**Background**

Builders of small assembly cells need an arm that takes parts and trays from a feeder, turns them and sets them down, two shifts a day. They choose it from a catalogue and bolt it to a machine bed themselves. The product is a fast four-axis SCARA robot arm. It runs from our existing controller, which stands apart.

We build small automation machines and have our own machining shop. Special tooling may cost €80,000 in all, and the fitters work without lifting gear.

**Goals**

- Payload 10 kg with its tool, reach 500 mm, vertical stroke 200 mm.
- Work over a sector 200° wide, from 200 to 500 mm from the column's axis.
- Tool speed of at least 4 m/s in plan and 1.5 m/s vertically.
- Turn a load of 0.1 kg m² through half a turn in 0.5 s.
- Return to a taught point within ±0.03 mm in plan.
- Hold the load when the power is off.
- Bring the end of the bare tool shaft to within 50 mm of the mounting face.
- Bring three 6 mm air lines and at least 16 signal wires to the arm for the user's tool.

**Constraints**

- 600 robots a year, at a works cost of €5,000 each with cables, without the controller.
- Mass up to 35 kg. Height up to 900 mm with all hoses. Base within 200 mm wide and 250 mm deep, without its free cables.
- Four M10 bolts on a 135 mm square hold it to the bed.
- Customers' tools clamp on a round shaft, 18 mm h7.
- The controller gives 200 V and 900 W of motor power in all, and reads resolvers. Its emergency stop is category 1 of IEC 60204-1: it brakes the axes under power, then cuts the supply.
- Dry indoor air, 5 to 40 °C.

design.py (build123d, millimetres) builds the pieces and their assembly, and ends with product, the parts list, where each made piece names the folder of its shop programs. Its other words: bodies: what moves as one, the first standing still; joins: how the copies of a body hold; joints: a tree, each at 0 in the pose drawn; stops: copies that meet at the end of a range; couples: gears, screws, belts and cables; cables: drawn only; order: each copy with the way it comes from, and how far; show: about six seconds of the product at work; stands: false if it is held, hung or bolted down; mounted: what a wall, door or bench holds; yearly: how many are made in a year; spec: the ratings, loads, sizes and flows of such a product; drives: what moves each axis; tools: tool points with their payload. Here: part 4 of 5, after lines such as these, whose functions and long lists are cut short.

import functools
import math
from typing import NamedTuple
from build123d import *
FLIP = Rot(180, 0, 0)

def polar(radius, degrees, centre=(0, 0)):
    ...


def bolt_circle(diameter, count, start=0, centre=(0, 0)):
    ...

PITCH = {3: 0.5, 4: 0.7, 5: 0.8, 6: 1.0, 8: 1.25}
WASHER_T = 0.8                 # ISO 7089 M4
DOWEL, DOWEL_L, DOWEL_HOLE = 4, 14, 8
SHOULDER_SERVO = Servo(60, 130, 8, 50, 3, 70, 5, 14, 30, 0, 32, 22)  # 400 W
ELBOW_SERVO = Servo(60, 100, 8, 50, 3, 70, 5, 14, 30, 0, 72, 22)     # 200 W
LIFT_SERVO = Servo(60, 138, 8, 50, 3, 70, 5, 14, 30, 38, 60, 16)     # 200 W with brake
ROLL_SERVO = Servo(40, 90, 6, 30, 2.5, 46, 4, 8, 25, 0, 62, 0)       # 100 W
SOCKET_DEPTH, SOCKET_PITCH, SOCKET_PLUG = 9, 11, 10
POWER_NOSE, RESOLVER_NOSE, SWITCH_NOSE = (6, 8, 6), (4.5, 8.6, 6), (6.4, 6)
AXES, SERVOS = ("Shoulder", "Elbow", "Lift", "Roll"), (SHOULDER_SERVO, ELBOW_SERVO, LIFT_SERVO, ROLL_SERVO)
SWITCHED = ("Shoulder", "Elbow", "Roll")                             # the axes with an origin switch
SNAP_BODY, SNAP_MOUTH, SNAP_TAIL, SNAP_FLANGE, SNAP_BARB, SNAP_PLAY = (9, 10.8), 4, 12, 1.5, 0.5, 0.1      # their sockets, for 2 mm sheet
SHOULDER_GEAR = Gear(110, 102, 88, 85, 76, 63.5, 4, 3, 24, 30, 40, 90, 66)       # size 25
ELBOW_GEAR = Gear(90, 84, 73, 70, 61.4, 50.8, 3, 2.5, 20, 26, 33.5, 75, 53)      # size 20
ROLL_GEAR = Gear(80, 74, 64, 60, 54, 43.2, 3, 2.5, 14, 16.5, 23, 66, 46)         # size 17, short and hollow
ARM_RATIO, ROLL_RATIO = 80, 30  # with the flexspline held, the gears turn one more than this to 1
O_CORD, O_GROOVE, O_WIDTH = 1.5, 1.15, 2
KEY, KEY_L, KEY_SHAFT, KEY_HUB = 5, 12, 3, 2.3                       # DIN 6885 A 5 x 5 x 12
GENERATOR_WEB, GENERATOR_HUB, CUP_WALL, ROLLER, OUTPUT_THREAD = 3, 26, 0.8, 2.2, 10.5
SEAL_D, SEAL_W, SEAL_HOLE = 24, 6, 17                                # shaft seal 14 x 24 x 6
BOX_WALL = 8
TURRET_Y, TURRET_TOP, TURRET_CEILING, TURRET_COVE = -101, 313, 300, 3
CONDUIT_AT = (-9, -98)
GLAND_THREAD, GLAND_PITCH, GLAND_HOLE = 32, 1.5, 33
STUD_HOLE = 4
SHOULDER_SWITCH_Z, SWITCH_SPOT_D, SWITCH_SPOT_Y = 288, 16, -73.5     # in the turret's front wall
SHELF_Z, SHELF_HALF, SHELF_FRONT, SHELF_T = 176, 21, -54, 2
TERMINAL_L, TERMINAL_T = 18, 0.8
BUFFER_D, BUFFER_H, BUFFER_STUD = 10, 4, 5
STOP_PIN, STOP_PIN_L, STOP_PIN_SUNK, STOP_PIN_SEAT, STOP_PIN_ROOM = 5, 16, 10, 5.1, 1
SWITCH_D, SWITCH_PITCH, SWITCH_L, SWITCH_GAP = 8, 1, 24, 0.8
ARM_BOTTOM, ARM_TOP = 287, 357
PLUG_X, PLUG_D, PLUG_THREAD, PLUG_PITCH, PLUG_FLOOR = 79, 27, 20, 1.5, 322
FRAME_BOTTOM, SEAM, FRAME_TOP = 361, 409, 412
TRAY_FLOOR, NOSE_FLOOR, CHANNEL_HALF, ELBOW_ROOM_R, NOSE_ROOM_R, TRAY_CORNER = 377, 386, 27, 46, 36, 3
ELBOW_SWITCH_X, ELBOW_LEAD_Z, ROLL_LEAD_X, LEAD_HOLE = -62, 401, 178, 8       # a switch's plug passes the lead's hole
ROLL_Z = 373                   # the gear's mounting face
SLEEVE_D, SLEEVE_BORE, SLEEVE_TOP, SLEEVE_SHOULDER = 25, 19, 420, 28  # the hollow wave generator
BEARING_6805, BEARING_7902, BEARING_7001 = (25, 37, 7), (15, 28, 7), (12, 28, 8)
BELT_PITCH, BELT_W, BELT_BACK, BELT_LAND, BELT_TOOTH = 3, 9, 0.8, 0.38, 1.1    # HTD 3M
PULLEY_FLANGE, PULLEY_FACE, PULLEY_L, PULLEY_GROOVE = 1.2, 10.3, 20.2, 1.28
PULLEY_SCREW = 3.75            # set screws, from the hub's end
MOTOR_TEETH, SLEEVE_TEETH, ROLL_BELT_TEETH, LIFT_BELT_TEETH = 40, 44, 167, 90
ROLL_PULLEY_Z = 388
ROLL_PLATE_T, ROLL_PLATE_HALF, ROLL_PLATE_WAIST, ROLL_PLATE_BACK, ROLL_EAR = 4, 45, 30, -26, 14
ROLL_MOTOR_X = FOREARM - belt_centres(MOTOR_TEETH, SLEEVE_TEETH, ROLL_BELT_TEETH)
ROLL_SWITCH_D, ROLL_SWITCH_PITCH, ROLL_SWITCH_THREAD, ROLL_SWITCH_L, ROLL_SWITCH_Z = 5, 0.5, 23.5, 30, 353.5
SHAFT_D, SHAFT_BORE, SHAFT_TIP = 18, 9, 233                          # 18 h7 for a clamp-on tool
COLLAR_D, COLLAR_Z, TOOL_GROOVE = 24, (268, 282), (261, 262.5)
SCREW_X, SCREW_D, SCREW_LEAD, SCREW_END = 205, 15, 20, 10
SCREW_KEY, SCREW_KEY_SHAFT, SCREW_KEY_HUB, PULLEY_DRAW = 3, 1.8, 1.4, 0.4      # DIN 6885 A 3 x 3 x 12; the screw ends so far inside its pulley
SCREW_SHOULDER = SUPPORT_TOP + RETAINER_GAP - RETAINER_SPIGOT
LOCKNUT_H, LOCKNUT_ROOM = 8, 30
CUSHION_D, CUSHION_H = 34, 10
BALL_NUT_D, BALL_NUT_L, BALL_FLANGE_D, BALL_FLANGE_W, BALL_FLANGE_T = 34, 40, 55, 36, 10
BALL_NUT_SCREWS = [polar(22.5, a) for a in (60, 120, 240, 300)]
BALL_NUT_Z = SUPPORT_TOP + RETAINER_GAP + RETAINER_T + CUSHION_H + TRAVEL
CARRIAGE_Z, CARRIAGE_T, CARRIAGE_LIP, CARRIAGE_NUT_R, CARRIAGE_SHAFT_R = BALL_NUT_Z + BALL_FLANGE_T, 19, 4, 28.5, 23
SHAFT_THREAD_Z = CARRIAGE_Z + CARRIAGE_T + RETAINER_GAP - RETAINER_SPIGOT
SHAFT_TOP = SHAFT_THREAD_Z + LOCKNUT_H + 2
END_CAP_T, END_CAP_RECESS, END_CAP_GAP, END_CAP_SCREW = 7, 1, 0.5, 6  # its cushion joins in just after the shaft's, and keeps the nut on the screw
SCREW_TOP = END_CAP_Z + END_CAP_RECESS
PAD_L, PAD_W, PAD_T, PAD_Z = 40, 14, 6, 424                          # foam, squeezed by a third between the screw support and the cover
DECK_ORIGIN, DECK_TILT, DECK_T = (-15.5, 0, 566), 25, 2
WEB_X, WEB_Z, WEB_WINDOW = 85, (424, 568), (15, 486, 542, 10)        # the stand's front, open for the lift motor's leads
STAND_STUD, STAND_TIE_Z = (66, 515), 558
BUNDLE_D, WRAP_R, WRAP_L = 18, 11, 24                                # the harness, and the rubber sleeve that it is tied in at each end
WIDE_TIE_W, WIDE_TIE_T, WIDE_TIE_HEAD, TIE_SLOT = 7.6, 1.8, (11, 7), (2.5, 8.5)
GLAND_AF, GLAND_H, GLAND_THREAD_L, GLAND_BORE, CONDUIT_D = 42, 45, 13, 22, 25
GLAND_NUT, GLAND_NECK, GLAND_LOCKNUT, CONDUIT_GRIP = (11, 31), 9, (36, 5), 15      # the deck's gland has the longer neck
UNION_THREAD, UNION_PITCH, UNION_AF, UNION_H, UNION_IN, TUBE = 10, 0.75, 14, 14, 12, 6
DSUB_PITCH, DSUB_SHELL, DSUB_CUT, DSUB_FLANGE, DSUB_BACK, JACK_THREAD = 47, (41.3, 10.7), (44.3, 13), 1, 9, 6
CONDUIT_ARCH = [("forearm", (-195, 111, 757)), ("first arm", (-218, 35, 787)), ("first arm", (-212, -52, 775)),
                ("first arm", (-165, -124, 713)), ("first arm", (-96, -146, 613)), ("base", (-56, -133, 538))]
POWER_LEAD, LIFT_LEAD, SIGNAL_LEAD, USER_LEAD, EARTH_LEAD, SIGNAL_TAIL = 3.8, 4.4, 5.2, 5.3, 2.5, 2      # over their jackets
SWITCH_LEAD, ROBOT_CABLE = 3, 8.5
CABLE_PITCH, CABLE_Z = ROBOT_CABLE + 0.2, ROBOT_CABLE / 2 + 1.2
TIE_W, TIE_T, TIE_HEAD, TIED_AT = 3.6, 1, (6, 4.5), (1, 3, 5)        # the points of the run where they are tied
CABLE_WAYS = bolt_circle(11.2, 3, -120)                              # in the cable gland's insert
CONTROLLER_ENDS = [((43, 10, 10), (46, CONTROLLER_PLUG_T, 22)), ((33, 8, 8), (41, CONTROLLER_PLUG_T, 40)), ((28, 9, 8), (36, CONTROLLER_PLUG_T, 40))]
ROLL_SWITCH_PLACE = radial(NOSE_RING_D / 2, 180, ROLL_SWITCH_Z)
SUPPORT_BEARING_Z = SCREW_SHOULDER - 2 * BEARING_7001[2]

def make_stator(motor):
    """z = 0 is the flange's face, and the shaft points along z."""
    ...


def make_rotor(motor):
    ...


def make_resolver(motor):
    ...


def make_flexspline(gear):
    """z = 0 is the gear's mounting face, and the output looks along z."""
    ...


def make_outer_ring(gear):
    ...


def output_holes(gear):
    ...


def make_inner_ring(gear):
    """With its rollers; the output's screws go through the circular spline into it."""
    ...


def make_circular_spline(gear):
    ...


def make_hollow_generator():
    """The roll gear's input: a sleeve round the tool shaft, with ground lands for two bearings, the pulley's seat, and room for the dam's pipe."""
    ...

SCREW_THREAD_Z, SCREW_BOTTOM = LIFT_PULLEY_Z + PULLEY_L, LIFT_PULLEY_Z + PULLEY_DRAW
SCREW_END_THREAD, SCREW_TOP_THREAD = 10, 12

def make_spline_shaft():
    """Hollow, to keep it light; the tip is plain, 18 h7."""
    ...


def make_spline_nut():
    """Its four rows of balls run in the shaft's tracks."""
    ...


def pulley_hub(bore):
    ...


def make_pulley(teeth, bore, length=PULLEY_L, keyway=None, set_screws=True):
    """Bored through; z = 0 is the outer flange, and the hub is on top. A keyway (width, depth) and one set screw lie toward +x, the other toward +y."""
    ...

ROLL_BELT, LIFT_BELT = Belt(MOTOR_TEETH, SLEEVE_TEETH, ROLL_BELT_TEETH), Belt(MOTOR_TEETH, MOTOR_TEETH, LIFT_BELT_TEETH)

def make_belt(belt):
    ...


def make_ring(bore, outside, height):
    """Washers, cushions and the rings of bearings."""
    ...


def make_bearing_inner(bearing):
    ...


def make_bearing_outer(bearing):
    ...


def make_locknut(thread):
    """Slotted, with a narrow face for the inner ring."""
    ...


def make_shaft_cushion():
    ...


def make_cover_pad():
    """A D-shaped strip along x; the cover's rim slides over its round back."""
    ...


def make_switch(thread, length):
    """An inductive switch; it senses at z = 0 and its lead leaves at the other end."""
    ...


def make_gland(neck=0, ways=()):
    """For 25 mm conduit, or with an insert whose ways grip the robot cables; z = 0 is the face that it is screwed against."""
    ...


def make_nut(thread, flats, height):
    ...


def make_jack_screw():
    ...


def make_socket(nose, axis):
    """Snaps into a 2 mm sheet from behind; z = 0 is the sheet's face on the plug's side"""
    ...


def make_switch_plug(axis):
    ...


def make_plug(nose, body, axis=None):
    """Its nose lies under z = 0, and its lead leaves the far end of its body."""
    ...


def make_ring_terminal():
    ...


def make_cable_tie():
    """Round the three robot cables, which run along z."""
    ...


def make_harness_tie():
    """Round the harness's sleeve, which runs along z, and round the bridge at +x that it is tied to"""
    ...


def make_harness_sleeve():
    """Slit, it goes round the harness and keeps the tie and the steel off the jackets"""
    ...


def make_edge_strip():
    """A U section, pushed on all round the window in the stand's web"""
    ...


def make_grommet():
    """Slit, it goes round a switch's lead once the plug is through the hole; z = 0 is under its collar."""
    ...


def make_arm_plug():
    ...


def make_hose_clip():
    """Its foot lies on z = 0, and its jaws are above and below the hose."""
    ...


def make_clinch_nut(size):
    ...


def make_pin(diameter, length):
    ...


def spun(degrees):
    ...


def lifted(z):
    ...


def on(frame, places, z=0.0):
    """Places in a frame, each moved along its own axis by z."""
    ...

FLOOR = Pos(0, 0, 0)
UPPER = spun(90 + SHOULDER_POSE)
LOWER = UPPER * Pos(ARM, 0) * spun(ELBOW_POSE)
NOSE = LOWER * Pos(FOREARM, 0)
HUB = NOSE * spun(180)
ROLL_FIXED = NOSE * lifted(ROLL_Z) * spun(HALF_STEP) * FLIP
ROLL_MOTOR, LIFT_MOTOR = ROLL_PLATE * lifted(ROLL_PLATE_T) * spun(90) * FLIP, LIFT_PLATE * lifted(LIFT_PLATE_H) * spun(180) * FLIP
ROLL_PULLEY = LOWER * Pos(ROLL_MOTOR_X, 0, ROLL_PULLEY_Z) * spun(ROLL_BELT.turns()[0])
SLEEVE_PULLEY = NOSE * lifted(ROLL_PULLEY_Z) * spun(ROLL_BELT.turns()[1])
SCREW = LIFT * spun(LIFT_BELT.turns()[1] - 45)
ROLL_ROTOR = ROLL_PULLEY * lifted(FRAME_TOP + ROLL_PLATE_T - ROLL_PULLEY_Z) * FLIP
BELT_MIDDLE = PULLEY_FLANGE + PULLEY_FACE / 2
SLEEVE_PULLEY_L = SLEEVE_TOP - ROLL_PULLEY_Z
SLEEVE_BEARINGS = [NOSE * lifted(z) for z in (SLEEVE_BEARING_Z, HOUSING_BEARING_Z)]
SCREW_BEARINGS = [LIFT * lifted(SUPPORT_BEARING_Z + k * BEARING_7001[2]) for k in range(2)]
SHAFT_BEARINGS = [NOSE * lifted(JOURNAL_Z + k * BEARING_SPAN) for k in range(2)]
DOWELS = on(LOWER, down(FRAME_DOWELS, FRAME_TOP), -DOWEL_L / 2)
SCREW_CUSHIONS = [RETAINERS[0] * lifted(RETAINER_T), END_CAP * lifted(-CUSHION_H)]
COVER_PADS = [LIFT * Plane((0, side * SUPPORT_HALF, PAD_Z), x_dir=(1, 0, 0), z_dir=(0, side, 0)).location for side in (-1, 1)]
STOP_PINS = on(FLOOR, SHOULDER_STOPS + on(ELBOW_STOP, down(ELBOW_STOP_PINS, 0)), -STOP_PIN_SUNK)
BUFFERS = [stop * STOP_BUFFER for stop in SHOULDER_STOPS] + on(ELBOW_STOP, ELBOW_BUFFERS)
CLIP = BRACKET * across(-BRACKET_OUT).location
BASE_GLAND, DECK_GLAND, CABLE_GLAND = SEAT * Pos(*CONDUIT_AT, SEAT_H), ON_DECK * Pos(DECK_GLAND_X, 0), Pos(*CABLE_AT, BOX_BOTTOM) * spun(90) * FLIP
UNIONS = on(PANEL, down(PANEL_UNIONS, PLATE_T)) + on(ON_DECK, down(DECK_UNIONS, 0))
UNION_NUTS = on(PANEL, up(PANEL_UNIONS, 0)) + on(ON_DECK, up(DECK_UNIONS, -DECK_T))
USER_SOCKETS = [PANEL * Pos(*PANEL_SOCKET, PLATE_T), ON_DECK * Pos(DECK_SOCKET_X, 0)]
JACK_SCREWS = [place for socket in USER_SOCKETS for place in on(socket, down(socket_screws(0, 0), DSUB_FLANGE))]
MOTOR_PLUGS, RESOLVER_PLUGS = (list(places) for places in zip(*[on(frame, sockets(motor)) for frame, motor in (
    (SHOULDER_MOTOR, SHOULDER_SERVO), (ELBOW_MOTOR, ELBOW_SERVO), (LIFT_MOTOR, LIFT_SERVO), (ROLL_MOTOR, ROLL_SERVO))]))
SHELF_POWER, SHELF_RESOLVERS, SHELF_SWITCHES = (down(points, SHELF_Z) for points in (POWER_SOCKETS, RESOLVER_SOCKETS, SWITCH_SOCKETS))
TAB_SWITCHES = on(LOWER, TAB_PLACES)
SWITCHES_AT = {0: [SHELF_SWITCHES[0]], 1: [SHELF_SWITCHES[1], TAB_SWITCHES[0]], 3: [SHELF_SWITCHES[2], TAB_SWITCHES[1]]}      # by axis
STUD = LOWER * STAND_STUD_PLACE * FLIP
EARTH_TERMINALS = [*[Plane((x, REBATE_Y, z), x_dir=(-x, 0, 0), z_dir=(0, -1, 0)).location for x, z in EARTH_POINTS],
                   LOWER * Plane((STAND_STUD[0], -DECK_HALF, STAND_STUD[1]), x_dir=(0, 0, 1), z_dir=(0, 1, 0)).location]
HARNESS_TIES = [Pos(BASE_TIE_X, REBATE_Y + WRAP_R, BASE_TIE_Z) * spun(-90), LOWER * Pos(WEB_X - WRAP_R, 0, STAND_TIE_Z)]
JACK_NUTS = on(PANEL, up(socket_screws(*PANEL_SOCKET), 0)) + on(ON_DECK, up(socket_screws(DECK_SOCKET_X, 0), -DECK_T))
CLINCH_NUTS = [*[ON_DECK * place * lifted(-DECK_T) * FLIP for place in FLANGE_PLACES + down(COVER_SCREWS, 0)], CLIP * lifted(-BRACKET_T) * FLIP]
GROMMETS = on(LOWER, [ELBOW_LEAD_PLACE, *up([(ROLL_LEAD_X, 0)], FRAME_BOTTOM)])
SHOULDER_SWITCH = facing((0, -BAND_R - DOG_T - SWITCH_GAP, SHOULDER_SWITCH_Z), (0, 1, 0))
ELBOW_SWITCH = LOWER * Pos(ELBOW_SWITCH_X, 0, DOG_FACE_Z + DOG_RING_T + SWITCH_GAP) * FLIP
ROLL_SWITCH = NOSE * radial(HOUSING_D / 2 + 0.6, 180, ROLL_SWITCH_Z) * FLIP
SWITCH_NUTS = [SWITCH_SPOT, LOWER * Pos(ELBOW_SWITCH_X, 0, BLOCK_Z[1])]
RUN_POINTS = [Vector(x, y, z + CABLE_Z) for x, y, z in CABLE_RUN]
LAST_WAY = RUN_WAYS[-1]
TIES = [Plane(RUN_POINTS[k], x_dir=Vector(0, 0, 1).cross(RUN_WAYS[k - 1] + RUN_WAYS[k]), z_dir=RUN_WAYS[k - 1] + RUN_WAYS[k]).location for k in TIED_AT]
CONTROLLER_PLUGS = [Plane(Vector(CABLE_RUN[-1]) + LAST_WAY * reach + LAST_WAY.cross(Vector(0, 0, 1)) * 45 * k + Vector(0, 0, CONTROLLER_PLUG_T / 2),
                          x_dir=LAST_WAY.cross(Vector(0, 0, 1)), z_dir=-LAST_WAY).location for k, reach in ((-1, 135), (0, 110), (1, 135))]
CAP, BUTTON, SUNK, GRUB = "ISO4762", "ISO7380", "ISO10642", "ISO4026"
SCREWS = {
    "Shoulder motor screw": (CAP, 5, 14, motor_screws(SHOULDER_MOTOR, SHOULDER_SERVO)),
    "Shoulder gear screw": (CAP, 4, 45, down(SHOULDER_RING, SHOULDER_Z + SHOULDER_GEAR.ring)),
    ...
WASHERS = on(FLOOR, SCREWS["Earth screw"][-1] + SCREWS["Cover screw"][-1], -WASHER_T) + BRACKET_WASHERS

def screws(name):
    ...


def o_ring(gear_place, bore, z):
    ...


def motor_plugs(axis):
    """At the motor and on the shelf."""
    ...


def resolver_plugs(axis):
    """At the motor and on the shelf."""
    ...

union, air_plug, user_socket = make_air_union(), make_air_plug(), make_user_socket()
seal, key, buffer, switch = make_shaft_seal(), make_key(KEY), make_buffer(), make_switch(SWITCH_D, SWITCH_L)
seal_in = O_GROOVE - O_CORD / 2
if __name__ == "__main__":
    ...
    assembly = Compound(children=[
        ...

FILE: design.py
        *[place * make_bearing_outer(BEARING_7001) for place in SCREW_BEARINGS],  # Screw bearing outer ring
        SCREW * lifted(SUPPORT_BEARING_Z) * FLIP * make_locknut(BEARING_7001[0]),  # Screw locknut-1
        *[place * make_ring(SCREW_D + 2, CUSHION_D, CUSHION_H) for place in SCREW_CUSHIONS],  # Screw cushion
        *[place * make_cover_pad() for place in COVER_PADS],  # Cover pad
        *[place * lifted(-1) * make_ring(5.3, 10, 1) for place in SCREWS["Lift plate screw"][-1]],  # Lift plate washer
        *[place * make_pin(DOWEL, DOWEL_L) for place in DOWELS],  # Dowel
        *[place * make_bearing_inner(BEARING_7902) for place in SHAFT_BEARINGS],  # Shaft bearing inner ring
        *[place * make_bearing_outer(BEARING_7902) for place in SHAFT_BEARINGS],  # Shaft bearing outer ring
        HUB * lifted(SHAFT_THREAD_Z) * make_locknut(BEARING_7902[0]),  # Shaft locknut-1
        HUB * make_spline_shaft(),  # Spline shaft-1
        HUB * make_spline_nut(),  # Spline nut-1
        HUB * lifted(COLLAR_Z[1]) * make_shaft_cushion(),  # Shaft cushion-1

        ROLL_MOTOR * make_stator(ROLL_SERVO),  # Roll stator-1
        ROLL_ROTOR * make_rotor(ROLL_SERVO),  # Roll rotor-1
        ROLL_MOTOR * make_resolver(ROLL_SERVO),  # Roll resolver-1
        ROLL_PULLEY * make_pulley(MOTOR_TEETH, ROLL_SERVO.shaft),  # Roll motor pulley-1
        SLEEVE_PULLEY * make_pulley(SLEEVE_TEETH, SLEEVE_D, SLEEVE_PULLEY_L),  # Sleeve pulley-1
        LOWER * Pos(ROLL_MOTOR_X, 0, ROLL_PULLEY_Z + BELT_MIDDLE) * make_belt(ROLL_BELT),  # Roll belt-1
        ROLL_FIXED * make_flexspline(ROLL_GEAR),  # Roll flexspline-1

        ROLL_FIXED * make_outer_ring(ROLL_GEAR),  # Roll bearing outer ring-1
        ROLL_FIXED * make_inner_ring(ROLL_GEAR),  # Roll bearing inner ring-1
        ROLL_FIXED * make_circular_spline(ROLL_GEAR),  # Roll circular spline-1
        SLEEVE_PULLEY * lifted(ROLL_Z - ROLL_PULLEY_Z) * FLIP * make_hollow_generator(),  # Roll wave generator-1
        o_ring(ROLL_FIXED, ROLL_GEAR.seal_in, seal_in),  # Roll input O-ring-1
        o_ring(ROLL_FIXED, ROLL_GEAR.seal_out, ROLL_GEAR.height - seal_in),  # Roll output O-ring-1
        *[place * make_bearing_inner(BEARING_6805) for place in SLEEVE_BEARINGS],  # Sleeve bearing inner ring
        *[place * make_bearing_outer(BEARING_6805) for place in SLEEVE_BEARINGS],  # Sleeve bearing outer ring

        *[place * buffer for place in BUFFERS],  # Buffer
        *[place * make_pin(STOP_PIN, STOP_PIN_L) for place in STOP_PINS],  # Stop dowel
        *[place * switch for place in (SHOULDER_SWITCH, ELBOW_SWITCH)],  # Origin switch
        *[place * make_nut(SWITCH_D, 13, 4) for place in SWITCH_NUTS],  # Switch nut
        ROLL_SWITCH * make_switch(ROLL_SWITCH_D, ROLL_SWITCH_L),  # Roll switch-1
        NOSE * ROLL_SWITCH_PLACE * make_nut(ROLL_SWITCH_D, 8, 2.5),  # Roll switch nut-1
        UPPER * Pos(PLUG_X, 0, ARM_TOP) * make_arm_plug(),  # Arm plug-1
        BASE_GLAND * make_gland(),  # Base gland-1
        CABLE_GLAND * make_gland(ways=CABLE_WAYS),  # Cable gland-1
        DECK_GLAND * make_gland(GLAND_NECK),  # Deck gland-1
        *[place * FLIP * make_nut(GLAND_THREAD, *GLAND_LOCKNUT) for place in (DECK_GLAND * lifted(-DECK_T), CABLE_GLAND * lifted(-BOX_WALL))],  # Gland nut
        *[place * union for place in UNIONS],  # Air union
        *[place * make_nut(UNION_THREAD, UNION_AF, 3) for place in UNION_NUTS],  # Union nut
        *[place * air_plug for place in on(FLOOR, UNIONS[1::3], UNION_H)],  # Red air plug
        *[place * air_plug for place in on(FLOOR, UNIONS[2::3], UNION_H)],  # Blue air plug
        *[place * user_socket for place in USER_SOCKETS],  # User socket
        *[place * make_jack_screw() for place in JACK_SCREWS],  # Jack screw
        SHELF_POWER[0] * make_socket(POWER_NOSE, 0),  # Shoulder power socket-1
        SHELF_POWER[1] * make_socket(POWER_NOSE, 1),  # Elbow power socket-1
        SHELF_POWER[2] * make_socket(POWER_NOSE, 2),  # Lift power socket-1
        SHELF_POWER[3] * make_socket(POWER_NOSE, 3),  # Roll power socket-1
        SHELF_RESOLVERS[0] * make_socket(RESOLVER_NOSE, 0),  # Shoulder resolver socket-1
        SHELF_RESOLVERS[1] * make_socket(RESOLVER_NOSE, 1),  # Elbow resolver socket-1
        SHELF_RESOLVERS[2] * make_socket(RESOLVER_NOSE, 2),  # Lift resolver socket-1
        SHELF_RESOLVERS[3] * make_socket(RESOLVER_NOSE, 3),  # Roll resolver socket-1
        *[place * make_socket(SWITCH_NOSE, 0) for place in SWITCHES_AT[0]],  # Shoulder switch socket
        *[place * make_socket(SWITCH_NOSE, 1) for place in SWITCHES_AT[1]],  # Elbow switch socket
        *[place * make_socket(SWITCH_NOSE, 3) for place in SWITCHES_AT[3]],  # Roll switch socket
        *motor_plugs(0),  # Shoulder motor plug
        *motor_plugs(1),  # Elbow motor plug
        *motor_plugs(2),  # Lift motor plug
        *motor_plugs(3),  # Roll motor plug
        *resolver_plugs(0),  # Shoulder resolver plug
        *resolver_plugs(1),  # Elbow resolver plug
        *resolver_plugs(2),  # Lift resolver plug
        *resolver_plugs(3),  # Roll resolver plug
        *[place * make_switch_plug(0) for place in on(FLOOR, SWITCHES_AT[0], SNAP_MOUTH)],  # Shoulder switch plug
        *[place * make_switch_plug(1) for place in on(FLOOR, SWITCHES_AT[1], SNAP_MOUTH)],  # Elbow switch plug
        *[place * make_switch_plug(3) for place in on(FLOOR, SWITCHES_AT[3], SNAP_MOUTH)],  # Roll switch plug
        CONTROLLER_PLUGS[0] * make_plug(*CONTROLLER_ENDS[0]),  # Controller plug-1
        CONTROLLER_PLUGS[1] * make_plug(*CONTROLLER_ENDS[1]),  # Arm signal plug-1
        CONTROLLER_PLUGS[2] * make_plug(*CONTROLLER_ENDS[2]),  # Shaft signal plug-1
        STUD * make_pin(STUD_HOLE, 10),  # Stud-1
        EARTH_TERMINALS[2] * lifted(TERMINAL_T) * make_nut(4, 7, 3.2),  # Stud nut-1
        *[place * make_ring_terminal() for place in EARTH_TERMINALS],  # Earth terminal
        *[place * spun(90) * make_nut(3, 5.5, 2.4) for place in JACK_NUTS],  # Jack nut
        *[place * make_clinch_nut(4) for place in CLINCH_NUTS],  # Clinch nut
        *[place * make_grommet() for place in GROMMETS],  # Grommet
        LOWER * make_edge_strip(),  # Edge strip-1
        *[place * make_harness_sleeve() for place in HARNESS_TIES],  # Harness sleeve
        *[place * make_harness_tie() for place in HARNESS_TIES],  # Harness tie
        *[place * make_ring(4.3, 9, WASHER_T) for place in WASHERS],  # Washer
        CLIP * make_hose_clip(),  # Hose clip-1
        *[place * make_cable_tie() for place in TIES],  # Cable tie

        *screws("Shoulder motor screw"),  # Shoulder motor screw
        *screws("Shoulder gear screw"),  # Shoulder gear screw
        *screws("Shoulder output screw"),  # Shoulder output screw
        *screws("Generator screw"),  # Generator screw
        *screws("Shoulder stop screw"),  # Shoulder stop screw
        *screws("Column cover screw"),  # Column cover screw
        *screws("Back plate screw"),  # Back plate screw
        *screws("Earth screw"),  # Earth screw
        *screws("Panel screw"),  # Panel screw
        *screws("Shelf screw"),  # Shelf screw
        *screws("Terminal screw"),  # Terminal screw
        *screws("Seat screw"),  # Seat screw
        *screws("Keeper screw"),  # Keeper screw
        *screws("Cap screw"),  # Cap screw
        *screws("Shoulder dog screw"),  # Shoulder dog screw
        *screws("Elbow dog screw"),  # Elbow dog screw
        *screws("Striker screw"),  # Striker screw
        *screws("Elbow stop screw"),  # Elbow stop screw
        *screws("Elbow output screw"),  # Elbow output screw
        *screws("Elbow motor screw"),  # Elbow motor screw
        *screws("Elbow gear screw"),  # Elbow gear screw
        *screws("Switch block screw"),  # Switch block screw
        *screws("Nose ring screw"),  # Nose ring screw
        *screws("Blanking screw"),  # Blanking screw
        *screws("Housing screw"),  # Housing screw
        *screws("Spline nut screw"),  # Spline nut screw
        *screws("Collar screw"),  # Collar screw
        *screws("Roll motor screw"),  # Roll motor screw
        *screws("Roll plate screw"),  # Roll plate screw
        *screws("Roll pulley screw"),  # Roll pulley screw
        *screws("Sleeve pulley screw"),  # Sleeve pulley screw
        *screws("Lift motor screw"),  # Lift motor screw
        *screws("Lift plate screw"),  # Lift plate screw
        *screws("Lift pulley screw"),  # Lift pulley screw
        *screws("Lift set screw"),  # Lift set screw
        *screws("Screw pulley screw"),  # Screw pulley screw
        *screws("End cap screw"),  # End cap screw
        *screws("Support screw"),  # Support screw
        *screws("Support retainer screw"),  # Support retainer screw
        *screws("Carriage retainer screw"),  # Carriage retainer screw
        *screws("Ball nut screw"),  # Ball nut screw
        *screws("Stand screw"),  # Stand screw
        *screws("Deck screw"),  # Deck screw
        *screws("Post screw"),  # Post screw
        *screws("Wing screw"),  # Wing screw
        *screws("Cover screw"),  # Cover screw
        *screws("Bracket screw"),  # Bracket screw
        *screws("Clip screw"),  # Clip screw
    ])


# ================================================================ Cables
def xyz(vector):
    return [round(v, 3) for v in vector]


def at(place, *point):
    return xyz((place * Pos(*point or (0, 0, 0))).position)


def axis_of(place, direction=(0, 0, 1)):
    return xyz((place * Pos(*direction)).position - place.position)


def station(body, place, point, direction):
    return [body, at(place, *point), axis_of(place, Vector(direction).normalized())]


def leaving(body, place, z):
    return station(body, place, (0, 0, z), (0, 0, 1 if z > 0 else -1))


def entering(body, place, x, y, z):
    return station(body, place, (x, y, z), (0, 0, -1 if z > 0 else 1))


def smooth(first, middle, last):
    """Stations between two, each heading from the one before it to the one after."""
    points = [Vector(first[1]), *[Vector(point) for _, point in middle], Vector(last[1])]
    ways = [((b - a).normalized() + (c - b).normalized()).normalized() for a, b, c in zip(points, points[1:], points[2:])]
    return [first, *[[body, list(point), xyz(way)] for (body, point), way in zip(middle, ways)], last]


def beside(stations, lane, side=(1, 0, 0)):
    """The same run for one cable of a bundle."""
    planes = [Plane(point, x_dir=Vector(side) - Vector(way) * Vector(way).dot(Vector(side)), z_dir=way) for _, point, way in stations]
    return [[body, xyz(plane.from_local_coords(lane)), way] for (body, _, way), plane in zip(stations, planes)]


UP, DOWN = (0, 0, 1), (0, 0, -1)
ARCH = smooth(leaving("forearm", DECK_GLAND, GLAND_H + GLAND_NECK), CONDUIT_ARCH, entering("base", BASE_GLAND, 0, 0, GLAND_H))
CONDUIT = [leaving("forearm", DECK_GLAND, GLAND_H + GLAND_NECK - CONDUIT_GRIP), *ARCH, entering("base", BASE_GLAND, 0, 0, GLAND_H - CONDUIT_GRIP)]
TRUNK = [*[station("forearm", HARNESS_TIES[1], (0, 0, z), UP) for z in (-WRAP_L / 2 - 3, WRAP_L / 2)],
         entering("forearm", DECK_GLAND, 0, 0, -GLAND_THREAD_L - 2), *ARCH, station("base", FLOOR, (*CONDUIT_AT, TURRET_CEILING - 4), DOWN),
         *[station("base", HARNESS_TIES[0], (0, 0, z), DOWN) for z in (WRAP_L / 2, -WRAP_L / 2 - 3)]]
ABOVE_ROLL_MOTOR = FRAME_TOP + ROLL_PLATE_T + ROLL_SERVO.length + 7


def round_rim(diameters, start):
    """The trunk's run for each of the lines that lie side by side round the bundle's rim."""
    halves = [math.degrees(math.asin(d / (BUNDLE_D - d))) for d in diameters]
    return [beside(TRUNK, polar((BUNDLE_D - d) / 2, start + 2 * sum(halves[:k]) + halves[k])) for k, d in enumerate(diameters)]


# The lift's lead lies in their middle
*TUBE_RUNS, USER_RUN, EARTH_RUN, ELBOW_RUN, SIGNAL_RUN, ROLL_RUN = round_rim([TUBE, TUBE, TUBE, USER_LEAD, EARTH_LEAD, POWER_LEAD, SIGNAL_LEAD, POWER_LEAD], 90)
SIGNAL_ENDS = [beside([SIGNAL_RUN[0], SIGNAL_RUN[-1]], lane) for lane in bolt_circle(SIGNAL_LEAD - SIGNAL_TAIL, 5)]


def into_shelf(socket):
    return entering("base", socket, 0, 0, SNAP_MOUTH + SOCKET_PLUG)


def past_motors(place):
    """Out of a plug, and straight up until the roll motor is passed; the lift's leads go on through the stand's window."""
    x, y, z = at(LOWER.inverse() * place, 0, 0, SOCKET_PLUG)
    onward = ((WEB_X + 1, y, WEB_WINDOW[2] - 14), (-3, 0, 2)) if x > WEB_X else ((x, y, ABOVE_ROLL_MOTOR), UP)
    return [leaving("forearm", place, SOCKET_PLUG), station("forearm", LOWER, *onward)]


def to_panel(lane, place, z):
    """Down beside the shelf, and round into the service panel from behind."""
    x, y, height = at(place, 0, 0, z)
    return [station("base", FLOOR, (*lane, SHELF_Z + 8), DOWN), station("base", FLOOR, (*lane, SHELF_Z - 8), DOWN),
            station("base", FLOOR, (x, y + 26, height + 22), DOWN), entering("base", place, 0, 0, z)]


def under_deck(place, z):
    """A loop under the deck, from a fitting to the harness's tie."""
    x, y, height = at(LOWER.inverse() * place, 0, 0, z)
    reach = (WEB_X - WRAP_R - x) / 2
    bottom = max(min(height, STAND_TIE_Z - WRAP_L / 2) - reach, ABOVE_ROLL_MOTOR)
    return [leaving("forearm", place, z), station("forearm", LOWER, (x + reach, y / 2, bottom), (1, 0, 0))]


def from_terminal(body, number):
    return station(body, EARTH_TERMINALS[number], (TERMINAL_L, 0, 2), (1, 0, 0))


def backward(stations):
    return [[body, point, [-v for v in way]] for body, point, way in stations[::-1]]


def cable(diameter, finish, stations):
    return {"d": diameter, "finish": finish, "through": stations}


ELBOW_SWITCH_WAY = [leaving("forearm", ELBOW_SWITCH, -SWITCH_L),
                    station("forearm", LOWER, (ELBOW_SWITCH_X, 0, ELBOW_LEAD_Z - 9), UP),
                    station("forearm", LOWER, (ELBOW_SWITCH_X + 9, 0, ELBOW_LEAD_Z), (1, 0, 0)),
                    station("forearm", LOWER, (-ELBOW_ROOM_R, 0, ELBOW_LEAD_Z), (1, 0, 0)),
                    station("forearm", LOWER, (-36, 0, ELBOW_LEAD_Z + 10), UP),
                    station("forearm", LOWER, (-36, 0, 478), UP),
                    station("forearm", LOWER, (-8, 20, 528), (2, 0.3, 1.6)),
                    entering("forearm", TAB_SWITCHES[0], 0, 0, SNAP_MOUTH + SOCKET_PLUG)]
ROLL_SWITCH_WAY = [leaving("forearm", ROLL_SWITCH, -ROLL_SWITCH_L),
                   station("forearm", LOWER, (ROLL_LEAD_X, 0, FRAME_BOTTOM + 2), UP),
                   station("forearm", LOWER, (ROLL_LEAD_X, 0, TRAY_FLOOR - 2), UP),
                   station("forearm", LOWER, (ROLL_LEAD_X - 10, 0, TRAY_FLOOR + 7), (-1, 0, 0)),
                   station("forearm", LOWER, (48, 15, TRAY_FLOOR + 4), (-1, 0, 0)),
                   station("forearm", LOWER, (33.3, 17, TRAY_FLOOR + 19), UP),
                   station("forearm", LOWER, (33.3, 17, 476), UP),
                   station("forearm", LOWER, (12, 20, 515), UP),
                   entering("forearm", TAB_SWITCHES[1], 0, 0, SNAP_MOUTH + SOCKET_PLUG)]
FLOOR_RUN = smooth(leaving("base", CABLE_GLAND, GLAND_H), [("base", xyz(point)) for point in RUN_POINTS[:-1]], ["base", xyz(RUN_POINTS[-1]), xyz(LAST_WAY)])


def in_gland(number, z, lane=(0, 0)):
    return station("base", CABLE_GLAND * Pos(*CABLE_WAYS[number]), (*lane, z), (0, 0, 1))


def robot_cable(number):
    """Its sheath, from inside the gland and along the floor."""
    floor = beside(FLOOR_RUN[1:], (0, (1 - number) * CABLE_PITCH), UP)
    return [in_gland(number, -GLAND_THREAD_L), in_gland(number, GLAND_H), *floor, entering("base", CONTROLLER_PLUGS[number], 0, 0, CONTROLLER_ENDS[number][1][2])]


def tails(number, shelf_sockets):
    """The cores of a robot cable, from their sockets down into its sheath."""
    return [[leaving("base", socket, -SNAP_TAIL), in_gland(number, -GLAND_THREAD_L, lane)] for socket, lane in zip(shelf_sockets, bolt_circle(4.4, 4))]


# Everything is fed from the controller's cabinet, which holds the mains fuse, the four servo drivers with their current limits, the brake's output
# and the two-channel stop circuit.
#   Stop circuit, category 1 of IEC 60204-1: the stop button has the drivers brake every axis at its peak torque; only 0.5 s later do the contactors
#     drop and the lift's brake close. Stretched out with 10 kg at 370 deg/s, the shoulder (107 J with its rotor) stands after 45 degrees and 0.24 s,
#     the elbow (26 J) after 20 degrees; the path planner always keeps the stopping distance to the ends of the range.
#     If the mains fail, the drivers brake in the same way, on the energy that the motors feed back. Each driver has a dynamic brake too:
#     whenever it is off or faulty, the break contacts of a relay short its motor's phases through resistors.
#   Motor rails, 200 V three-phase from the drivers, by robot cable 1 to the shelf's four power sockets:
#     shoulder 400 W, 2.8 A (8.4 A peak); elbow and lift 200 W, 1.6 A (4.8 A peak); roll 100 W, 0.9 A (2.7 A peak); each by its own orange lead, with earth
#   Brake rail, 24 V 0.3 A from the brake output, by two cores of robot cable 1 and of the lift's orange lead
#   Resolver rails, 7 V 10 kHz 50 mA, with sine and cosine back to each driver, by the green cables and the shelf's four resolver sockets:
#     shoulder and elbow by robot cable 2; lift and roll by robot cable 3
#   Sensor rail, 24 V 30 mA, to the three origin switches (three cores each) and back to the origin inputs, by the same cables and the round sockets;
#     the lift has no switch, and finds its origin against the upper cushion
#   Earth: robot cable 1 has 19 thin-walled cores on a plug of 20 ways: of 0.5 mm2, twelve phases, two for the brake and an earth for each power socket;
#     and an earth of 1.5 mm2 to a screw of its own in the base casting. From a second screw, 1.5 mm2 go by the conduit to a stud on the deck's stand;
#     the screw outside bonds the back plate and takes the site's earth. These faces are masked from the paint. The first arm carries no cable.
#   User's lines: 20 cores of 0.2 mm2 (30 V, 1.5 A) between the two D-sub sockets, and three 6 mm air tubes (0.58 MPa) between the unions
# The harness is made up on the bench, and each of its plugs passes the glands' bore. Its cables are robot cables for 360 degrees of twist a metre:
# ETFE cores in an earthed screen and a jacket, so that two screens and two jackets part a motor's cores from any other. Elbow and roll have 4 x 0.3 mm2
# and the lift 6 x 0.3 mm2, all for 600 V; one cable of twelve pairs serves the forearm's resolvers and switches, by sleeved tails; one is the user's.
# With the tubes and the earth they lie unlaced and greased, a bundle of 18 mm in the bore of 22, and are held only in a rubber sleeve at each end
POWER, RESOLVERS, SENSING, EARTH = "#d9661f plastic", "#2f7d46 plastic", "#8f8d88 plastic", "#9ab52e plastic"
CABLES = [
    cable(CONDUIT_D, "black plastic", CONDUIT),                      # a hose of 22 mm bore round the next lines
    cable(POWER_LEAD, POWER, [leaving("base", MOTOR_PLUGS[0], SOCKET_PLUG), into_shelf(SHELF_POWER[0])]),
    cable(SWITCH_LEAD, RESOLVERS, [leaving("base", RESOLVER_PLUGS[0], SOCKET_PLUG), into_shelf(SHELF_RESOLVERS[0])]),
    *[cable(diameter, POWER, [*past_motors(MOTOR_PLUGS[k]), *run, into_shelf(SHELF_POWER[k])])
      for k, diameter, run in ((1, POWER_LEAD, ELBOW_RUN), (2, LIFT_LEAD, TRUNK), (3, POWER_LEAD, ROLL_RUN))],
    cable(SIGNAL_LEAD, RESOLVERS, SIGNAL_RUN),
    *[cable(SIGNAL_TAIL, RESOLVERS, [*way, end]) for way, (end, _) in zip(
        [past_motors(plug) for plug in RESOLVER_PLUGS[1:]] + [[leaving("forearm", socket, -SNAP_TAIL)] for socket in TAB_SWITCHES], SIGNAL_ENDS)],
    *[cable(SIGNAL_TAIL, RESOLVERS, [end, into_shelf(socket)]) for socket, (_, end) in zip(SHELF_RESOLVERS[1:] + SHELF_SWITCHES[1:], SIGNAL_ENDS)],
    cable(SWITCH_LEAD, SENSING, [leaving("base", SHOULDER_SWITCH, -SWITCH_L), station("base", FLOOR, (12, -95, SHOULDER_SWITCH_Z - 16), DOWN),
                                 into_shelf(SHELF_SWITCHES[0])]),
    cable(SWITCH_LEAD, SENSING, ELBOW_SWITCH_WAY), cable(SWITCH_LEAD, SENSING, ROLL_SWITCH_WAY),
    cable(USER_LEAD, "grey plastic", [*under_deck(USER_SOCKETS[1], -DSUB_BACK), *USER_RUN, *to_panel((27, -80), USER_SOCKETS[0], -DSUB_BACK)]),
    *[cable(TUBE, colour, [*under_deck(UNIONS[3 + k], -UNION_IN), *TUBE_RUNS[k], *to_panel((-28, -82 + 7 * k), UNIONS[k], -UNION_IN)])
      for k, colour in enumerate(("black plastic", "red plastic", "blue plastic"))],
    cable(EARTH_LEAD, EARTH, [from_terminal("base", 0), station("base", FLOOR, (0, -108, 123), (0, 1, -1)), in_gland(0, -GLAND_THREAD_L)]),
    cable(EARTH_LEAD, EARTH, [from_terminal("forearm", 2), *EARTH_RUN, *backward([from_terminal("base", 1)])]),
    *[cable(SWITCH_LEAD, POWER, way) for way in tails(0, SHELF_POWER)],
    *[cable(SWITCH_LEAD, SENSING, way) for way in tails(1, SHELF_RESOLVERS[:2] + SHELF_SWITCHES[:2]) + tails(2, SHELF_RESOLVERS[2:] + SHELF_SWITCHES[2:])],
    *[cable(ROBOT_CABLE, "#77797d plastic", robot_cable(number)) for number in range(3)],
]


# ================================================================ The product
def copies(name, count=None, first=1):
    return [f"{name}-{k}" for k in range(first, (count or len(SCREWS[name][-1])) + 1)]


def one(*names):
    return [f"{name}-1" for name in names]


def per_axis(kind, number=1, axes=AXES):
    """The copies with that number of a plug or socket that each axis has of its own."""
    return [f"{axis} {kind}-{number}" for axis in axes]


def made(name, material, finish):
    return {name: {"folder": name.lower().replace(" ", "_"), "material": material, "finish": finish}}


def bought(name, what, material, finish, grams, threads=None):
    return {name: {"bought": what, "material": material, "finish": finish, "grams": grams, **({"threads": threads} if threads else {})}}


def thread(male, d, pitch, start, end):
    return {"male": male, "d": d, "pitch": pitch, "from": xyz(start), "to": xyz(end)}


def tapped_holes(points, size, z0, z1):
    return [thread(False, size, PITCH[size], (x, y, z0), (x, y, z1)) for x, y in points]


def coding(axis):
    return f"coding {'ABCD'[AXES.index(axis)]}"


def coded_pieces(kind, what, finish, grams, axes=AXES):
    """One article for each axis."""
    pieces = {}
    for axis in axes:
        pieces.update(bought(f"{axis} {kind}", f"{what}, {coding(axis)}", "nylon", finish, grams))
    return pieces


def servo_pieces(axis, motor, what, grams):
    """grams: stator, rotor, resolver and brake."""
    what = f"{what}, sockets with {coding(axis)}"
    end = tapped_holes([(0, 0)], 5, motor.shaft_l, motor.shaft_l - 10) if motor.key else None
    return {**bought(f"{axis} stator", what, "electrical steel, copper, aluminium", "black paint", grams[0]),
            **bought(f"{axis} rotor", what, "steel, magnets", "bright steel", grams[1], end),
            **bought(f"{axis} resolver", what, "electrical steel, aluminium", "#8c1d18 plastic", grams[2]),
            **(bought(f"{axis} brake", what, "steel", "grey steel", grams[3]) if motor.brake else {})}


def gear_pieces(axis, gear, what, grams):
    """grams: flexspline, outer ring, inner ring, circular spline and wave generator."""
    output = tapped_holes(output_holes(gear), gear.screw, gear.spline_z, gear.spline_z - OUTPUT_THREAD)
    return {**bought(f"{axis} flexspline", what, "alloy steel", "bright steel", grams[0]),
            **bought(f"{axis} bearing outer ring", what, "bearing steel", "grey steel", grams[1]),
            **bought(f"{axis} bearing inner ring", what, "bearing steel", "bright steel", grams[2], output),
            **bought(f"{axis} circular spline", what, "ductile iron", "grey steel", grams[3]),
            **bought(f"{axis} wave generator", what, "alloy steel", "bright steel", grams[4]),
            f"{axis} input O-ring": {"bought": f"ORING {gear.seal_in}x{O_CORD}"}, f"{axis} output O-ring": {"bought": f"ORING {gear.seal_out}x{O_CORD}"}}


def pulley_piece(name, teeth, bore, grams, length=PULLEY_L, keyway=None, set_screws=True):
    holes = [thread(False, 4, PITCH[4], (*polar(start, a), length - PULLEY_SCREW), (*polar(pulley_hub(bore) / 2, a), length - PULLEY_SCREW))
             for start, a in ((bore / 2 + (keyway or 0), 0), (bore / 2, 90))]
    what = f"timing pulley HTD 3M, {teeth} teeth, {BELT_W} mm belt, through bore {bore}" + (" with keyway" if keyway else "")
    return bought(name, what + (", two M4 set screw holes" if set_screws else ""), "aluminium 6061", "aluminium", grams, holes if set_screws else None)


def belt_piece(name, belt, grams):
    what = f"timing belt round-tooth {BELT_PITCH} mm, {BELT_W} wide, endless, {belt.teeth * BELT_PITCH} long, {belt.teeth} teeth"
    return {name: {"bought": what, "material": "rubber", "finish": "black rubber", "grams": grams, "flexible": True}}


def axial(male, d, pitch, z0, z1):
    return [thread(male, d, pitch, (0, 0, z0), (0, 0, z1))]


PAINT, BLACK, PLATED, BRIGHT = "#d4d2cb paint", "blackened steel", "zinc steel", "aluminium"
# The foundry treats the castings to T6 before they are machined
CAST, BAR, SHEET, STEEL = "aluminium A356", "aluminium 6061-T6", "steel DC01", "steel C45"
BALL_SCREW = f"ball screw and nut {SCREW_D} x {SCREW_LEAD}, thread {SCREW_TOP - SCREW_SHOULDER:.0f} long, 5.1 kN"
BALL_SPLINE = f"ball spline {SHAFT_D}, hollow shaft {SHAFT_TOP - SHAFT_TIP:.0f} long with four-row flanged nut, 60 N m"
SCREW_BEARING = "angular contact ball bearing 7001, 12 x 28 x 8, sealed, one of a back-to-back pair ground for preload"
SHAFT_BEARING = "angular contact ball bearing 7902, 15 x 28 x 7, 25 degrees, sealed, one of a back-to-back pair ground for 200 N preload"
SLEEVE_BEARING = "deep groove ball bearing 6805-2RZ, 25 x 37 x 7, non-contact seals, greased for life"
GLAND_THREADS = axial(True, GLAND_THREAD, GLAND_PITCH, 0, -GLAND_THREAD_L)
PIECES = {
    **made("Base", CAST, PAINT), **made("Column cover", SHEET, PAINT), **made("Back plate", SHEET, PAINT), **made("Service panel", SHEET, PAINT),
    **made("Connector shelf", SHEET, PLATED), **made("Gland seat", BAR, PAINT), **made("Gland keeper", SHEET, PLATED), **made("Motor flange", STEEL, BLACK),
    **made("Shoulder stop", STEEL, BLACK), **made("First arm", CAST, PAINT), **made("Shoulder cap", "aluminium 5052-H32", PAINT),
    **made("Shoulder dog", SHEET, PLATED),
    **made("Elbow dog", SHEET, PLATED), **made("Striker", STEEL, BLACK), **made("Elbow stop", STEEL, BLACK), **made("Forearm frame", CAST, PAINT),
    **made("Forearm cover", "ABS", "#dad8d2 plastic"), **made("Switch block", BAR, PAINT), **made("Nose ring", STEEL, BLACK), **made("Spline housing", STEEL, BLACK),
    **made("Stop collar", STEEL, PLATED), **made("Roll motor plate", BAR, BRIGHT), **made("Lift motor plate", BAR, BRIGHT), **made("Screw support", BAR, BRIGHT),
    **made("Bearing retainer", BAR, BRIGHT), **made("Lift carriage", BAR, BRIGHT), **made("Service deck", SHEET, PAINT), **made("Deck stand", SHEET, PLATED),
    **made("Guard post", BAR, PAINT), **made("Guard wing", SHEET, PAINT), **made("Clip bracket", SHEET, PAINT), **made("Seal ring", BAR, BRIGHT),
    **made("Harness bracket", SHEET, PLATED), **made("Shoulder clamp ring", STEEL, BLACK), **made("Elbow clamp ring", STEEL, BLACK),
    **made("Inner spacer", STEEL, BLACK), **made("Outer spacer", STEEL, BLACK), **made("Screw end cap", BAR, BRIGHT), **made("Grease dam", BAR, BRIGHT),
    **servo_pieces("Shoulder", SHOULDER_SERVO, "AC servo motor 200 V 400 W, 1.27 N m, 5000 rpm, with resolver", (1300, 520, 180)),
    **servo_pieces("Elbow", ELBOW_SERVO, "AC servo motor 200 V 200 W, 0.64 N m, 5000 rpm, with resolver", (790, 330, 180)),
    **servo_pieces("Lift", LIFT_SERVO, "AC servo motor 200 V 200 W, 0.64 N m, 5000 rpm, with resolver and 24 V brake 1.3 N m", (790, 400, 180, 480)),
    **servo_pieces("Roll", ROLL_SERVO, "AC servo motor 200 V 100 W, 0.32 N m, 5000 rpm, with resolver", (420, 150, 80)),
    **gear_pieces("Shoulder", SHOULDER_GEAR, f"strain wave reducer, hat unit 25, {ARM_RATIO} to 1, 63 N m, with crossed roller bearing", (135, 420, 400, 175, 180)),
    **gear_pieces("Elbow", ELBOW_GEAR, f"strain wave reducer, hat unit 20, {ARM_RATIO} to 1, 34 N m, with crossed roller bearing", (75, 235, 290, 100, 110)),
    **gear_pieces("Roll", ROLL_GEAR, f"strain wave reducer, flat hollow unit 17, {ROLL_RATIO} to 1, 7 N m, with crossed roller bearing", (55, 145, 170, 58, 180)),
    **bought("Shaft seal", f"rotary shaft seal {SHOULDER_SERVO.shaft} x {SEAL_D} x {SEAL_W}, type A, fkm", "rubber", "black rubber", 4),
    **bought("Key", f"parallel key DIN6885 A {KEY} x {KEY} x {KEY_L}, steel C45", "steel C45", "bright steel", 2.1),
    **bought("Screw key", f"parallel key DIN6885 A {SCREW_KEY} x {SCREW_KEY} x {KEY_L}, steel C45", "steel C45", "bright steel", 0.8),
    **bought("Generator washer", "large or penny washer ISO7093 M5, 15 x 1, zinc steel", "steel", PLATED, 1.2),
    **bought("Lift pulley washer", "large or penny washer M5, 20 x 1.2, zinc steel", "steel", PLATED, 2.8),
    **bought("Screw pulley washer", "large or penny washer M4, 16 x 1.2, zinc steel", "steel", PLATED, 1.8),
    **pulley_piece("Lift motor pulley", MOTOR_TEETH, LIFT_SERVO.shaft, 40, keyway=KEY_HUB),
    **pulley_piece("Screw pulley", MOTOR_TEETH, SCREW_END, 45, keyway=SCREW_KEY_HUB, set_screws=False),
    **pulley_piece("Roll motor pulley", MOTOR_TEETH, ROLL_SERVO.shaft, 47), **pulley_piece("Sleeve pulley", SLEEVE_TEETH, SLEEVE_D, 58, SLEEVE_PULLEY_L),
    **belt_piece("Lift belt", LIFT_BELT, 5), **belt_piece("Roll belt", ROLL_BELT, 10),
    **bought("Ball screw", BALL_SCREW, "bearing steel", "bright steel", 400,
             axial(True, SCREW_D, SCREW_LEAD, SCREW_SHOULDER, SCREW_TOP) + axial(True, BEARING_7001[0], 1, SCREW_THREAD_Z, SUPPORT_BEARING_Z + 1)
             + tapped_holes([(0, 0)], 4, SCREW_BOTTOM, SCREW_BOTTOM + SCREW_END_THREAD) + tapped_holes([(0, 0)], END_CAP_SCREW, SCREW_TOP, SCREW_TOP - SCREW_TOP_THREAD)),

    **bought("Ball nut", BALL_SCREW, "bearing steel", "grey steel", 290,
             axial(False, SCREW_D, SCREW_LEAD, BALL_NUT_Z, BALL_NUT_Z + BALL_NUT_L) + tapped_holes(BALL_NUT_SCREWS, 5, CARRIAGE_Z, BALL_NUT_Z)),
    **bought("Spline shaft", BALL_SPLINE, "hardened shaft steel", "bright steel", 690, axial(True, BEARING_7902[0], 1, SHAFT_THREAD_Z - 1, SHAFT_TOP)),
    **bought("Spline nut", BALL_SPLINE, "bearing steel", BLACK, 210),
    **bought("Screw bearing inner ring", SCREW_BEARING, "bearing steel", "bright steel", 7),
    **bought("Screw bearing outer ring", SCREW_BEARING, "bearing steel", "bright steel", 16),
    **bought("Shaft bearing inner ring", SHAFT_BEARING, "bearing steel", "bright steel", 5),
    **bought("Shaft bearing outer ring", SHAFT_BEARING, "bearing steel", "bright steel", 11),
    **bought("Sleeve bearing inner ring", SLEEVE_BEARING, "bearing steel", "bright steel", 8),
    **bought("Sleeve bearing outer ring", SLEEVE_BEARING, "bearing steel", "bright steel", 14),
    **bought("Screw locknut", "slotted bearing locknut M12x1, self-locking", "steel", BLACK, 11, axial(False, BEARING_7001[0], 1, 0, LOCKNUT_H)),
    **bought("Shaft locknut", "slotted bearing locknut M15x1, self-locking", "steel", BLACK, 13, axial(False, BEARING_7902[0], 1, 0, LOCKNUT_H)),
    **bought("Screw cushion", "urethane cushion ring 17 x 34 x 10, 90 Shore A", "rubber", "#c8922e rubber", 8),
    **bought("Shaft cushion", "urethane cushion ring 18 x 29 x 7, tapered, 90 Shore A", "rubber", "black rubber", 3),
    **bought("Buffer", "urethane stop bumper 10 x 4 on a steel M3 stud", "steel, urethane", "black rubber", 0.7, axial(True, 3, PITCH[3], 0, 1 - BUFFER_STUD)),
    **bought("Stop dowel", f"hardened dowel pin {STOP_PIN} m6 x {STOP_PIN_L}, steel, ISO 8734", "hardened steel, 60 HRC", "ground steel", 2.5),
    **bought("Cover pad", f"self-adhesive EPDM foam strip, D section {PAD_W} x {PAD_T}, {PAD_L} long", "foam", "black rubber", 0.5),
    **bought("Origin switch", "inductive proximity switch M8x1, 24 V, 2 mm, three-wire", "stainless steel", "bright steel", 10,
             axial(True, SWITCH_D, SWITCH_PITCH, 0, -SWITCH_L)),
    **bought("Roll switch", "inductive proximity switch M5x0.5, 24 V, 1 mm, three-wire", "stainless steel", "bright steel", 4,
             axial(True, ROLL_SWITCH_D, ROLL_SWITCH_PITCH, 0, -ROLL_SWITCH_L)),
    **bought("Arm plug", "slotted blanking plug M20x1.5, nylon", "nylon", "#d4d2cb plastic", 4.5, axial(True, PLUG_THREAD, PLUG_PITCH, 0, -9)),
    **bought("Base gland", "swivel conduit gland M32x1.5, for 25 mm conduit, nylon", "nylon", "#1c1c1e plastic", 48, GLAND_THREADS),
    **bought("Deck gland", "swivel conduit gland M32x1.5, long neck, for 25 mm conduit, nylon", "nylon", "#1c1c1e plastic", 54, GLAND_THREADS),
    **bought("Cable gland", f"multi-cable gland M32x1.5, split insert 3 x {ROBOT_CABLE} mm, with strain relief, nylon", "nylon", "#1c1c1e plastic", 52, GLAND_THREADS),
    **bought("Gland nut", "gland locknut M32x1.5, 36 across flats, brass", "brass", "nickel", 13, axial(False, GLAND_THREAD, GLAND_PITCH, 0, GLAND_LOCKNUT[1])),
    **bought("Air union", "push-in bulkhead union M10x0.75, 6 mm tube, 10 bar", "brass", "#2a2a2c plastic", 14,
             axial(True, UNION_THREAD, UNION_PITCH, 0, -UNION_IN)),
    **bought("Union nut", "hexagon panel nut M10x0.75, 14 across flats, 3 thick", "brass", "nickel", 2.3, axial(False, UNION_THREAD, UNION_PITCH, 0, 3)),
    **bought("Red air plug", "blanking plug for 6 mm push-in fittings, red", "PP", "#c8302c plastic", 1.1),
    **bought("Blue air plug", "blanking plug for 6 mm push-in fittings, blue", "PP", "#2a78b8 plastic", 1.1),
    **bought("User socket", "D-sub socket, 25 ways, 5 A, crimp", "steel, PBT", "nickel", 12),
    **bought("Jack screw", f"D-sub jack screw M3 x {JACK_THREAD}", "brass", "nickel", 1, axial(True, 3, PITCH[3], 0, -JACK_THREAD)),
    **coded_pieces("motor plug", "keyed power plug, 6 ways, latching, 250 V 8.5 A, crimp", "black plastic", 2),
    **coded_pieces("power socket", "keyed snap-in power socket, 6 ways, shrouded contacts, 250 V 8.5 A, crimp", "black plastic", 2.5),
    **coded_pieces("resolver plug", "keyed flat signal plug, 7 ways, latching, 50 V 1 A, crimp", "white plastic", 1.5),
    **coded_pieces("resolver socket", "keyed snap-in flat signal socket, 7 ways, 50 V 1 A, crimp", "white plastic", 2.5),
    **coded_pieces("switch plug", "keyed round sensor plug, 3 ways, latching, 50 V 1 A, crimp", "grey plastic", 1, SWITCHED),
    **coded_pieces("switch socket", "keyed snap-in round sensor socket, 3 ways, 50 V 1 A, crimp", "grey plastic", 2.5, SWITCHED),
    **bought("Controller plug", "keyed power plug with hood, 20 ways, earth contacts leading, 250 V 8.5 A", "nylon", "black plastic", 38),
    **bought("Arm signal plug", "half-pitch ribbon plug with hood, 36 ways, 50 V 0.5 A", "nylon", "black plastic", 30),
    **bought("Shaft signal plug", "half-pitch ribbon plug with hood, 26 ways, 50 V 0.5 A", "nylon", "black plastic", 26),
    **bought("Earth terminal", "crimp ring terminal M4, bare, 0.5-1.5 mm2", "copper, tinned", "tin", 0.8),
    **bought("Cable tie", f"cable tie {TIE_W} x 140, nylon, cut flush", "nylon", "black plastic", 0.4),
    **bought("Harness tie", f"cable tie {WIDE_TIE_W} x 200, nylon, cut flush", "nylon", "white plastic", 2),
    **bought("Harness sleeve", f"slit rubber cable sleeve {BUNDLE_D} x {2 * WRAP_R}, {WRAP_L} long, CR", "rubber", "black rubber", 4),
    **bought("Edge strip", f"rubber edge protector, U section for {DECK_T} mm sheet, cut to length, EPDM", "rubber", "black rubber", 2.5),
    **bought("Grommet", f"slit rubber sleeve grommet for a hole of {LEAD_HOLE} mm, 9 long", "rubber", "black rubber", 0.5),
    **bought("Hose clip", "snap-in pipe clip 19 mm, one screw, nylon", "nylon", "#262628 plastic", 15),
    "Lift plate washer": {"bought": "ISO7089 M5"}, "Washer": {"bought": "ISO7089 M4"}, "Dowel": {"bought": f"ISO2338 {DOWEL}x{DOWEL_L}"},
    "Switch nut": {"bought": "ISO4035 M8x1"}, "Roll switch nut": {"bought": "ISO4035 M5x0.5"},
    "Stud": {"bought": "STUD M4x10"}, "Stud nut": {"bought": "ISO4032 M4"}, "Jack nut": {"bought": "ISO4032 M3"}, "Clinch nut": {"bought": "CLINCH M4"},
    **{name: {"bought": f"{standard} M{size}x{length}", "finish": PLATED if standard in (BUTTON, SUNK) or name.startswith(("Seat", "Keeper", "Earth", "Blanking")) else BLACK}
       for name, (standard, size, length, _) in SCREWS.items()},
}

BODIES = {
    "base": one("Base"),
    "shoulder rotor": one("Shoulder rotor", "Shoulder wave generator", "Key", "Generator washer", "Generator screw"),
    "first arm": [*one("First arm", "Shoulder cap", "Shoulder dog", "Elbow dog", "Striker", "Elbow stop", "Arm plug", "Shoulder clamp ring", "Elbow clamp ring",
                       "Shoulder bearing inner ring", "Shoulder circular spline", "Shoulder output O-ring",
                       "Elbow bearing inner ring", "Elbow circular spline", "Elbow output O-ring"),
                  "Buffer-3", "Buffer-4", "Stop dowel-3", "Stop dowel-4",
                  *[copy for name in ("Shoulder output", "Cap", "Shoulder dog", "Elbow dog", "Striker", "Elbow stop", "Elbow output")
                    for copy in copies(f"{name} screw")]],
    "forearm": [*one("Forearm frame", "Forearm cover", "Switch block", "Nose ring", "Roll motor plate", "Lift motor plate",
                     "Screw support", "Bearing retainer", "Deck stand", "Service deck", "Guard post", "Guard wing", "Clip bracket", "Hose clip",
                     "Elbow stator", "Elbow resolver", "Elbow flexspline", "Elbow bearing outer ring", "Elbow input O-ring",
                     "Lift stator", "Lift brake", "Lift resolver", "Lift belt", "Screw cushion",
                     "Roll stator", "Roll resolver", "Roll belt", "Roll flexspline", "Roll bearing outer ring", "Roll input O-ring",
                     "Sleeve bearing outer ring", "Edge strip", "Roll switch", "Roll switch nut", "Deck gland", "Gland nut", "Stud", "Stud nut"),
                *[f"{name}-2" for name in ("Seal ring", "Shaft seal", "Origin switch", "Switch nut", "Red air plug", "Blue air plug", "User socket",
                                          "Harness sleeve", "Harness tie")],
                "Earth terminal-3", *copies("Clinch nut", 7), *copies("Jack nut", 4, 3), *copies("Grommet", 2),
                *copies("Screw bearing outer ring", 2), *copies("Cover pad", 2),
                *per_axis("switch socket", 2, SWITCHED[1:]), *per_axis("switch plug", 2, SWITCHED[1:]),
                *copies("Lift plate washer", 4), *copies("Dowel", 2), *copies("Washer", 5, 2),
                *copies("Air union", 6, 4), *copies("Union nut", 6, 4), *copies("Jack screw", 4, 3),                 *per_axis("motor plug", 1, AXES[1:]), *per_axis("resolver plug", 1, AXES[1:]),
                *[copy for name in ("Elbow motor", "Elbow gear", "Switch block", "Nose ring", "Blanking", "Roll motor", "Roll plate", "Lift motor", "Lift plate",
                                    "Support", "Support retainer", "Stand", "Deck", "Post", "Wing", "Cover", "Bracket", "Clip")
                  for copy in copies(f"{name} screw")]],
    "elbow rotor": [*one("Elbow rotor", "Elbow wave generator"), "Key-2", "Generator washer-2", "Generator screw-2"],
    "lift rotor": [*one("Lift rotor", "Lift motor pulley", "Lift pulley washer"), "Key-3", *copies("Lift pulley screw"), *copies("Lift set screw")],
    "ball screw": [*one("Ball screw", "Screw pulley", "Screw key", "Screw pulley washer", "Screw pulley screw", "Screw locknut", "Screw end cap", "End cap screw"),
                   "Screw cushion-2", *copies("Screw bearing inner ring", 2)],
    "carriage": [*one("Lift carriage", "Ball nut", "Outer spacer"), "Bearing retainer-2", *copies("Shaft bearing outer ring", 2),
                 *copies("Carriage retainer screw"), *copies("Ball nut screw")],
    "tool shaft": [*one("Spline shaft", "Inner spacer", "Shaft locknut", "Stop collar", "Shaft cushion"), *copies("Shaft bearing inner ring", 2), *copies("Collar screw")],
    "spline hub": [*one("Spline housing", "Spline nut", "Roll bearing inner ring", "Roll circular spline", "Roll output O-ring"), "Sleeve bearing outer ring-2",
                   "Grease dam-1", *copies("Housing screw"), *copies("Spline nut screw")],
    "roll input": [*one("Roll wave generator", "Sleeve pulley"), *copies("Sleeve bearing inner ring", 2), *copies("Sleeve pulley screw")],
    "roll rotor": [*one("Roll rotor", "Roll motor pulley"), *copies("Roll pulley screw")],
}

STATORS = one("Shoulder stator", "Elbow stator", "Lift stator", "Roll stator")
SHELF_SOCKETS = per_axis("power socket") + per_axis("resolver socket") + per_axis("switch socket", 1, SWITCHED)
JOINS = [
    *[[f"Shaft seal-{k}", f"Seal ring-{k}", "press"] for k in (1, 2)], ["Seal ring-1", "Motor flange-1", "press"], ["Seal ring-2", "Forearm frame-1", "press"],
    ["Grease dam-1", "Spline housing-1", "press"],
    ["Screw cushion-1", "Bearing retainer-1", "glue"], ["Screw cushion-2", "Screw end cap-1", "glue"],
    *[[pad, "Screw support-1", "glue"] for pad in copies("Cover pad", 2)],
    ["Sleeve bearing outer ring-1", "Forearm frame-1", "press"], ["Sleeve bearing inner ring-2", "Roll wave generator-1", "press"],
    # The dowels are a light drive fit in the castings, m6 in H7, and are shut in by the blind seats of what slips over them
    ["Dowel-1", "Forearm frame-1", "press"], ["Dowel-2", "Forearm frame-1", "press"],
    *[[pin, "Base-1", "press"] for pin in copies("Stop dowel", 2)], *[[pin, "First arm-1", "press"] for pin in copies("Stop dowel", 4, 3)],
    *[[grommet, "Forearm frame-1", "press"] for grommet in copies("Grommet", 2)],
    # Stud and nuts are clinched: the sheet flows into their undercuts
    ["Stud-1", "Deck stand-1", "press"], *[[nut, "Service deck-1", "press"] for nut in copies("Clinch nut", 6)], ["Clinch nut-7", "Clip bracket-1", "press"],
    *[[socket, "Connector shelf-1", "snap"] for socket in SHELF_SOCKETS],
    *[[socket, "Deck stand-1", "snap"] for socket in per_axis("switch socket", 2, SWITCHED[1:])],
    # Collets hold the air plugs, and latches the electric ones; all are pushed in by hand
    *[[f"{colour} air plug-{k + 1}", f"Air union-{3 * k + place}", "press"] for k in range(2) for colour, place in (("Red", 2), ("Blue", 3))],
    *[[*pair, "press"] for pair in zip(per_axis("motor plug") + per_axis("motor plug", 2), STATORS + per_axis("power socket"))],
    *[[*pair, "press"] for pair in zip(per_axis("resolver plug") + per_axis("resolver plug", 2), STATORS + per_axis("resolver socket"))],
    *[[plug, plug.replace("plug", "socket"), "press"] for plug in per_axis("switch plug", 1, SWITCHED) + per_axis("switch plug", 2, SWITCHED[1:])],
]


def joint(name, kind, parent, child, place, span=None):
    return {"name": name, "type": kind, "on": parent, "moves": child, "at": at(place), "axis": list(UP), **({"range": span} if span else {})}
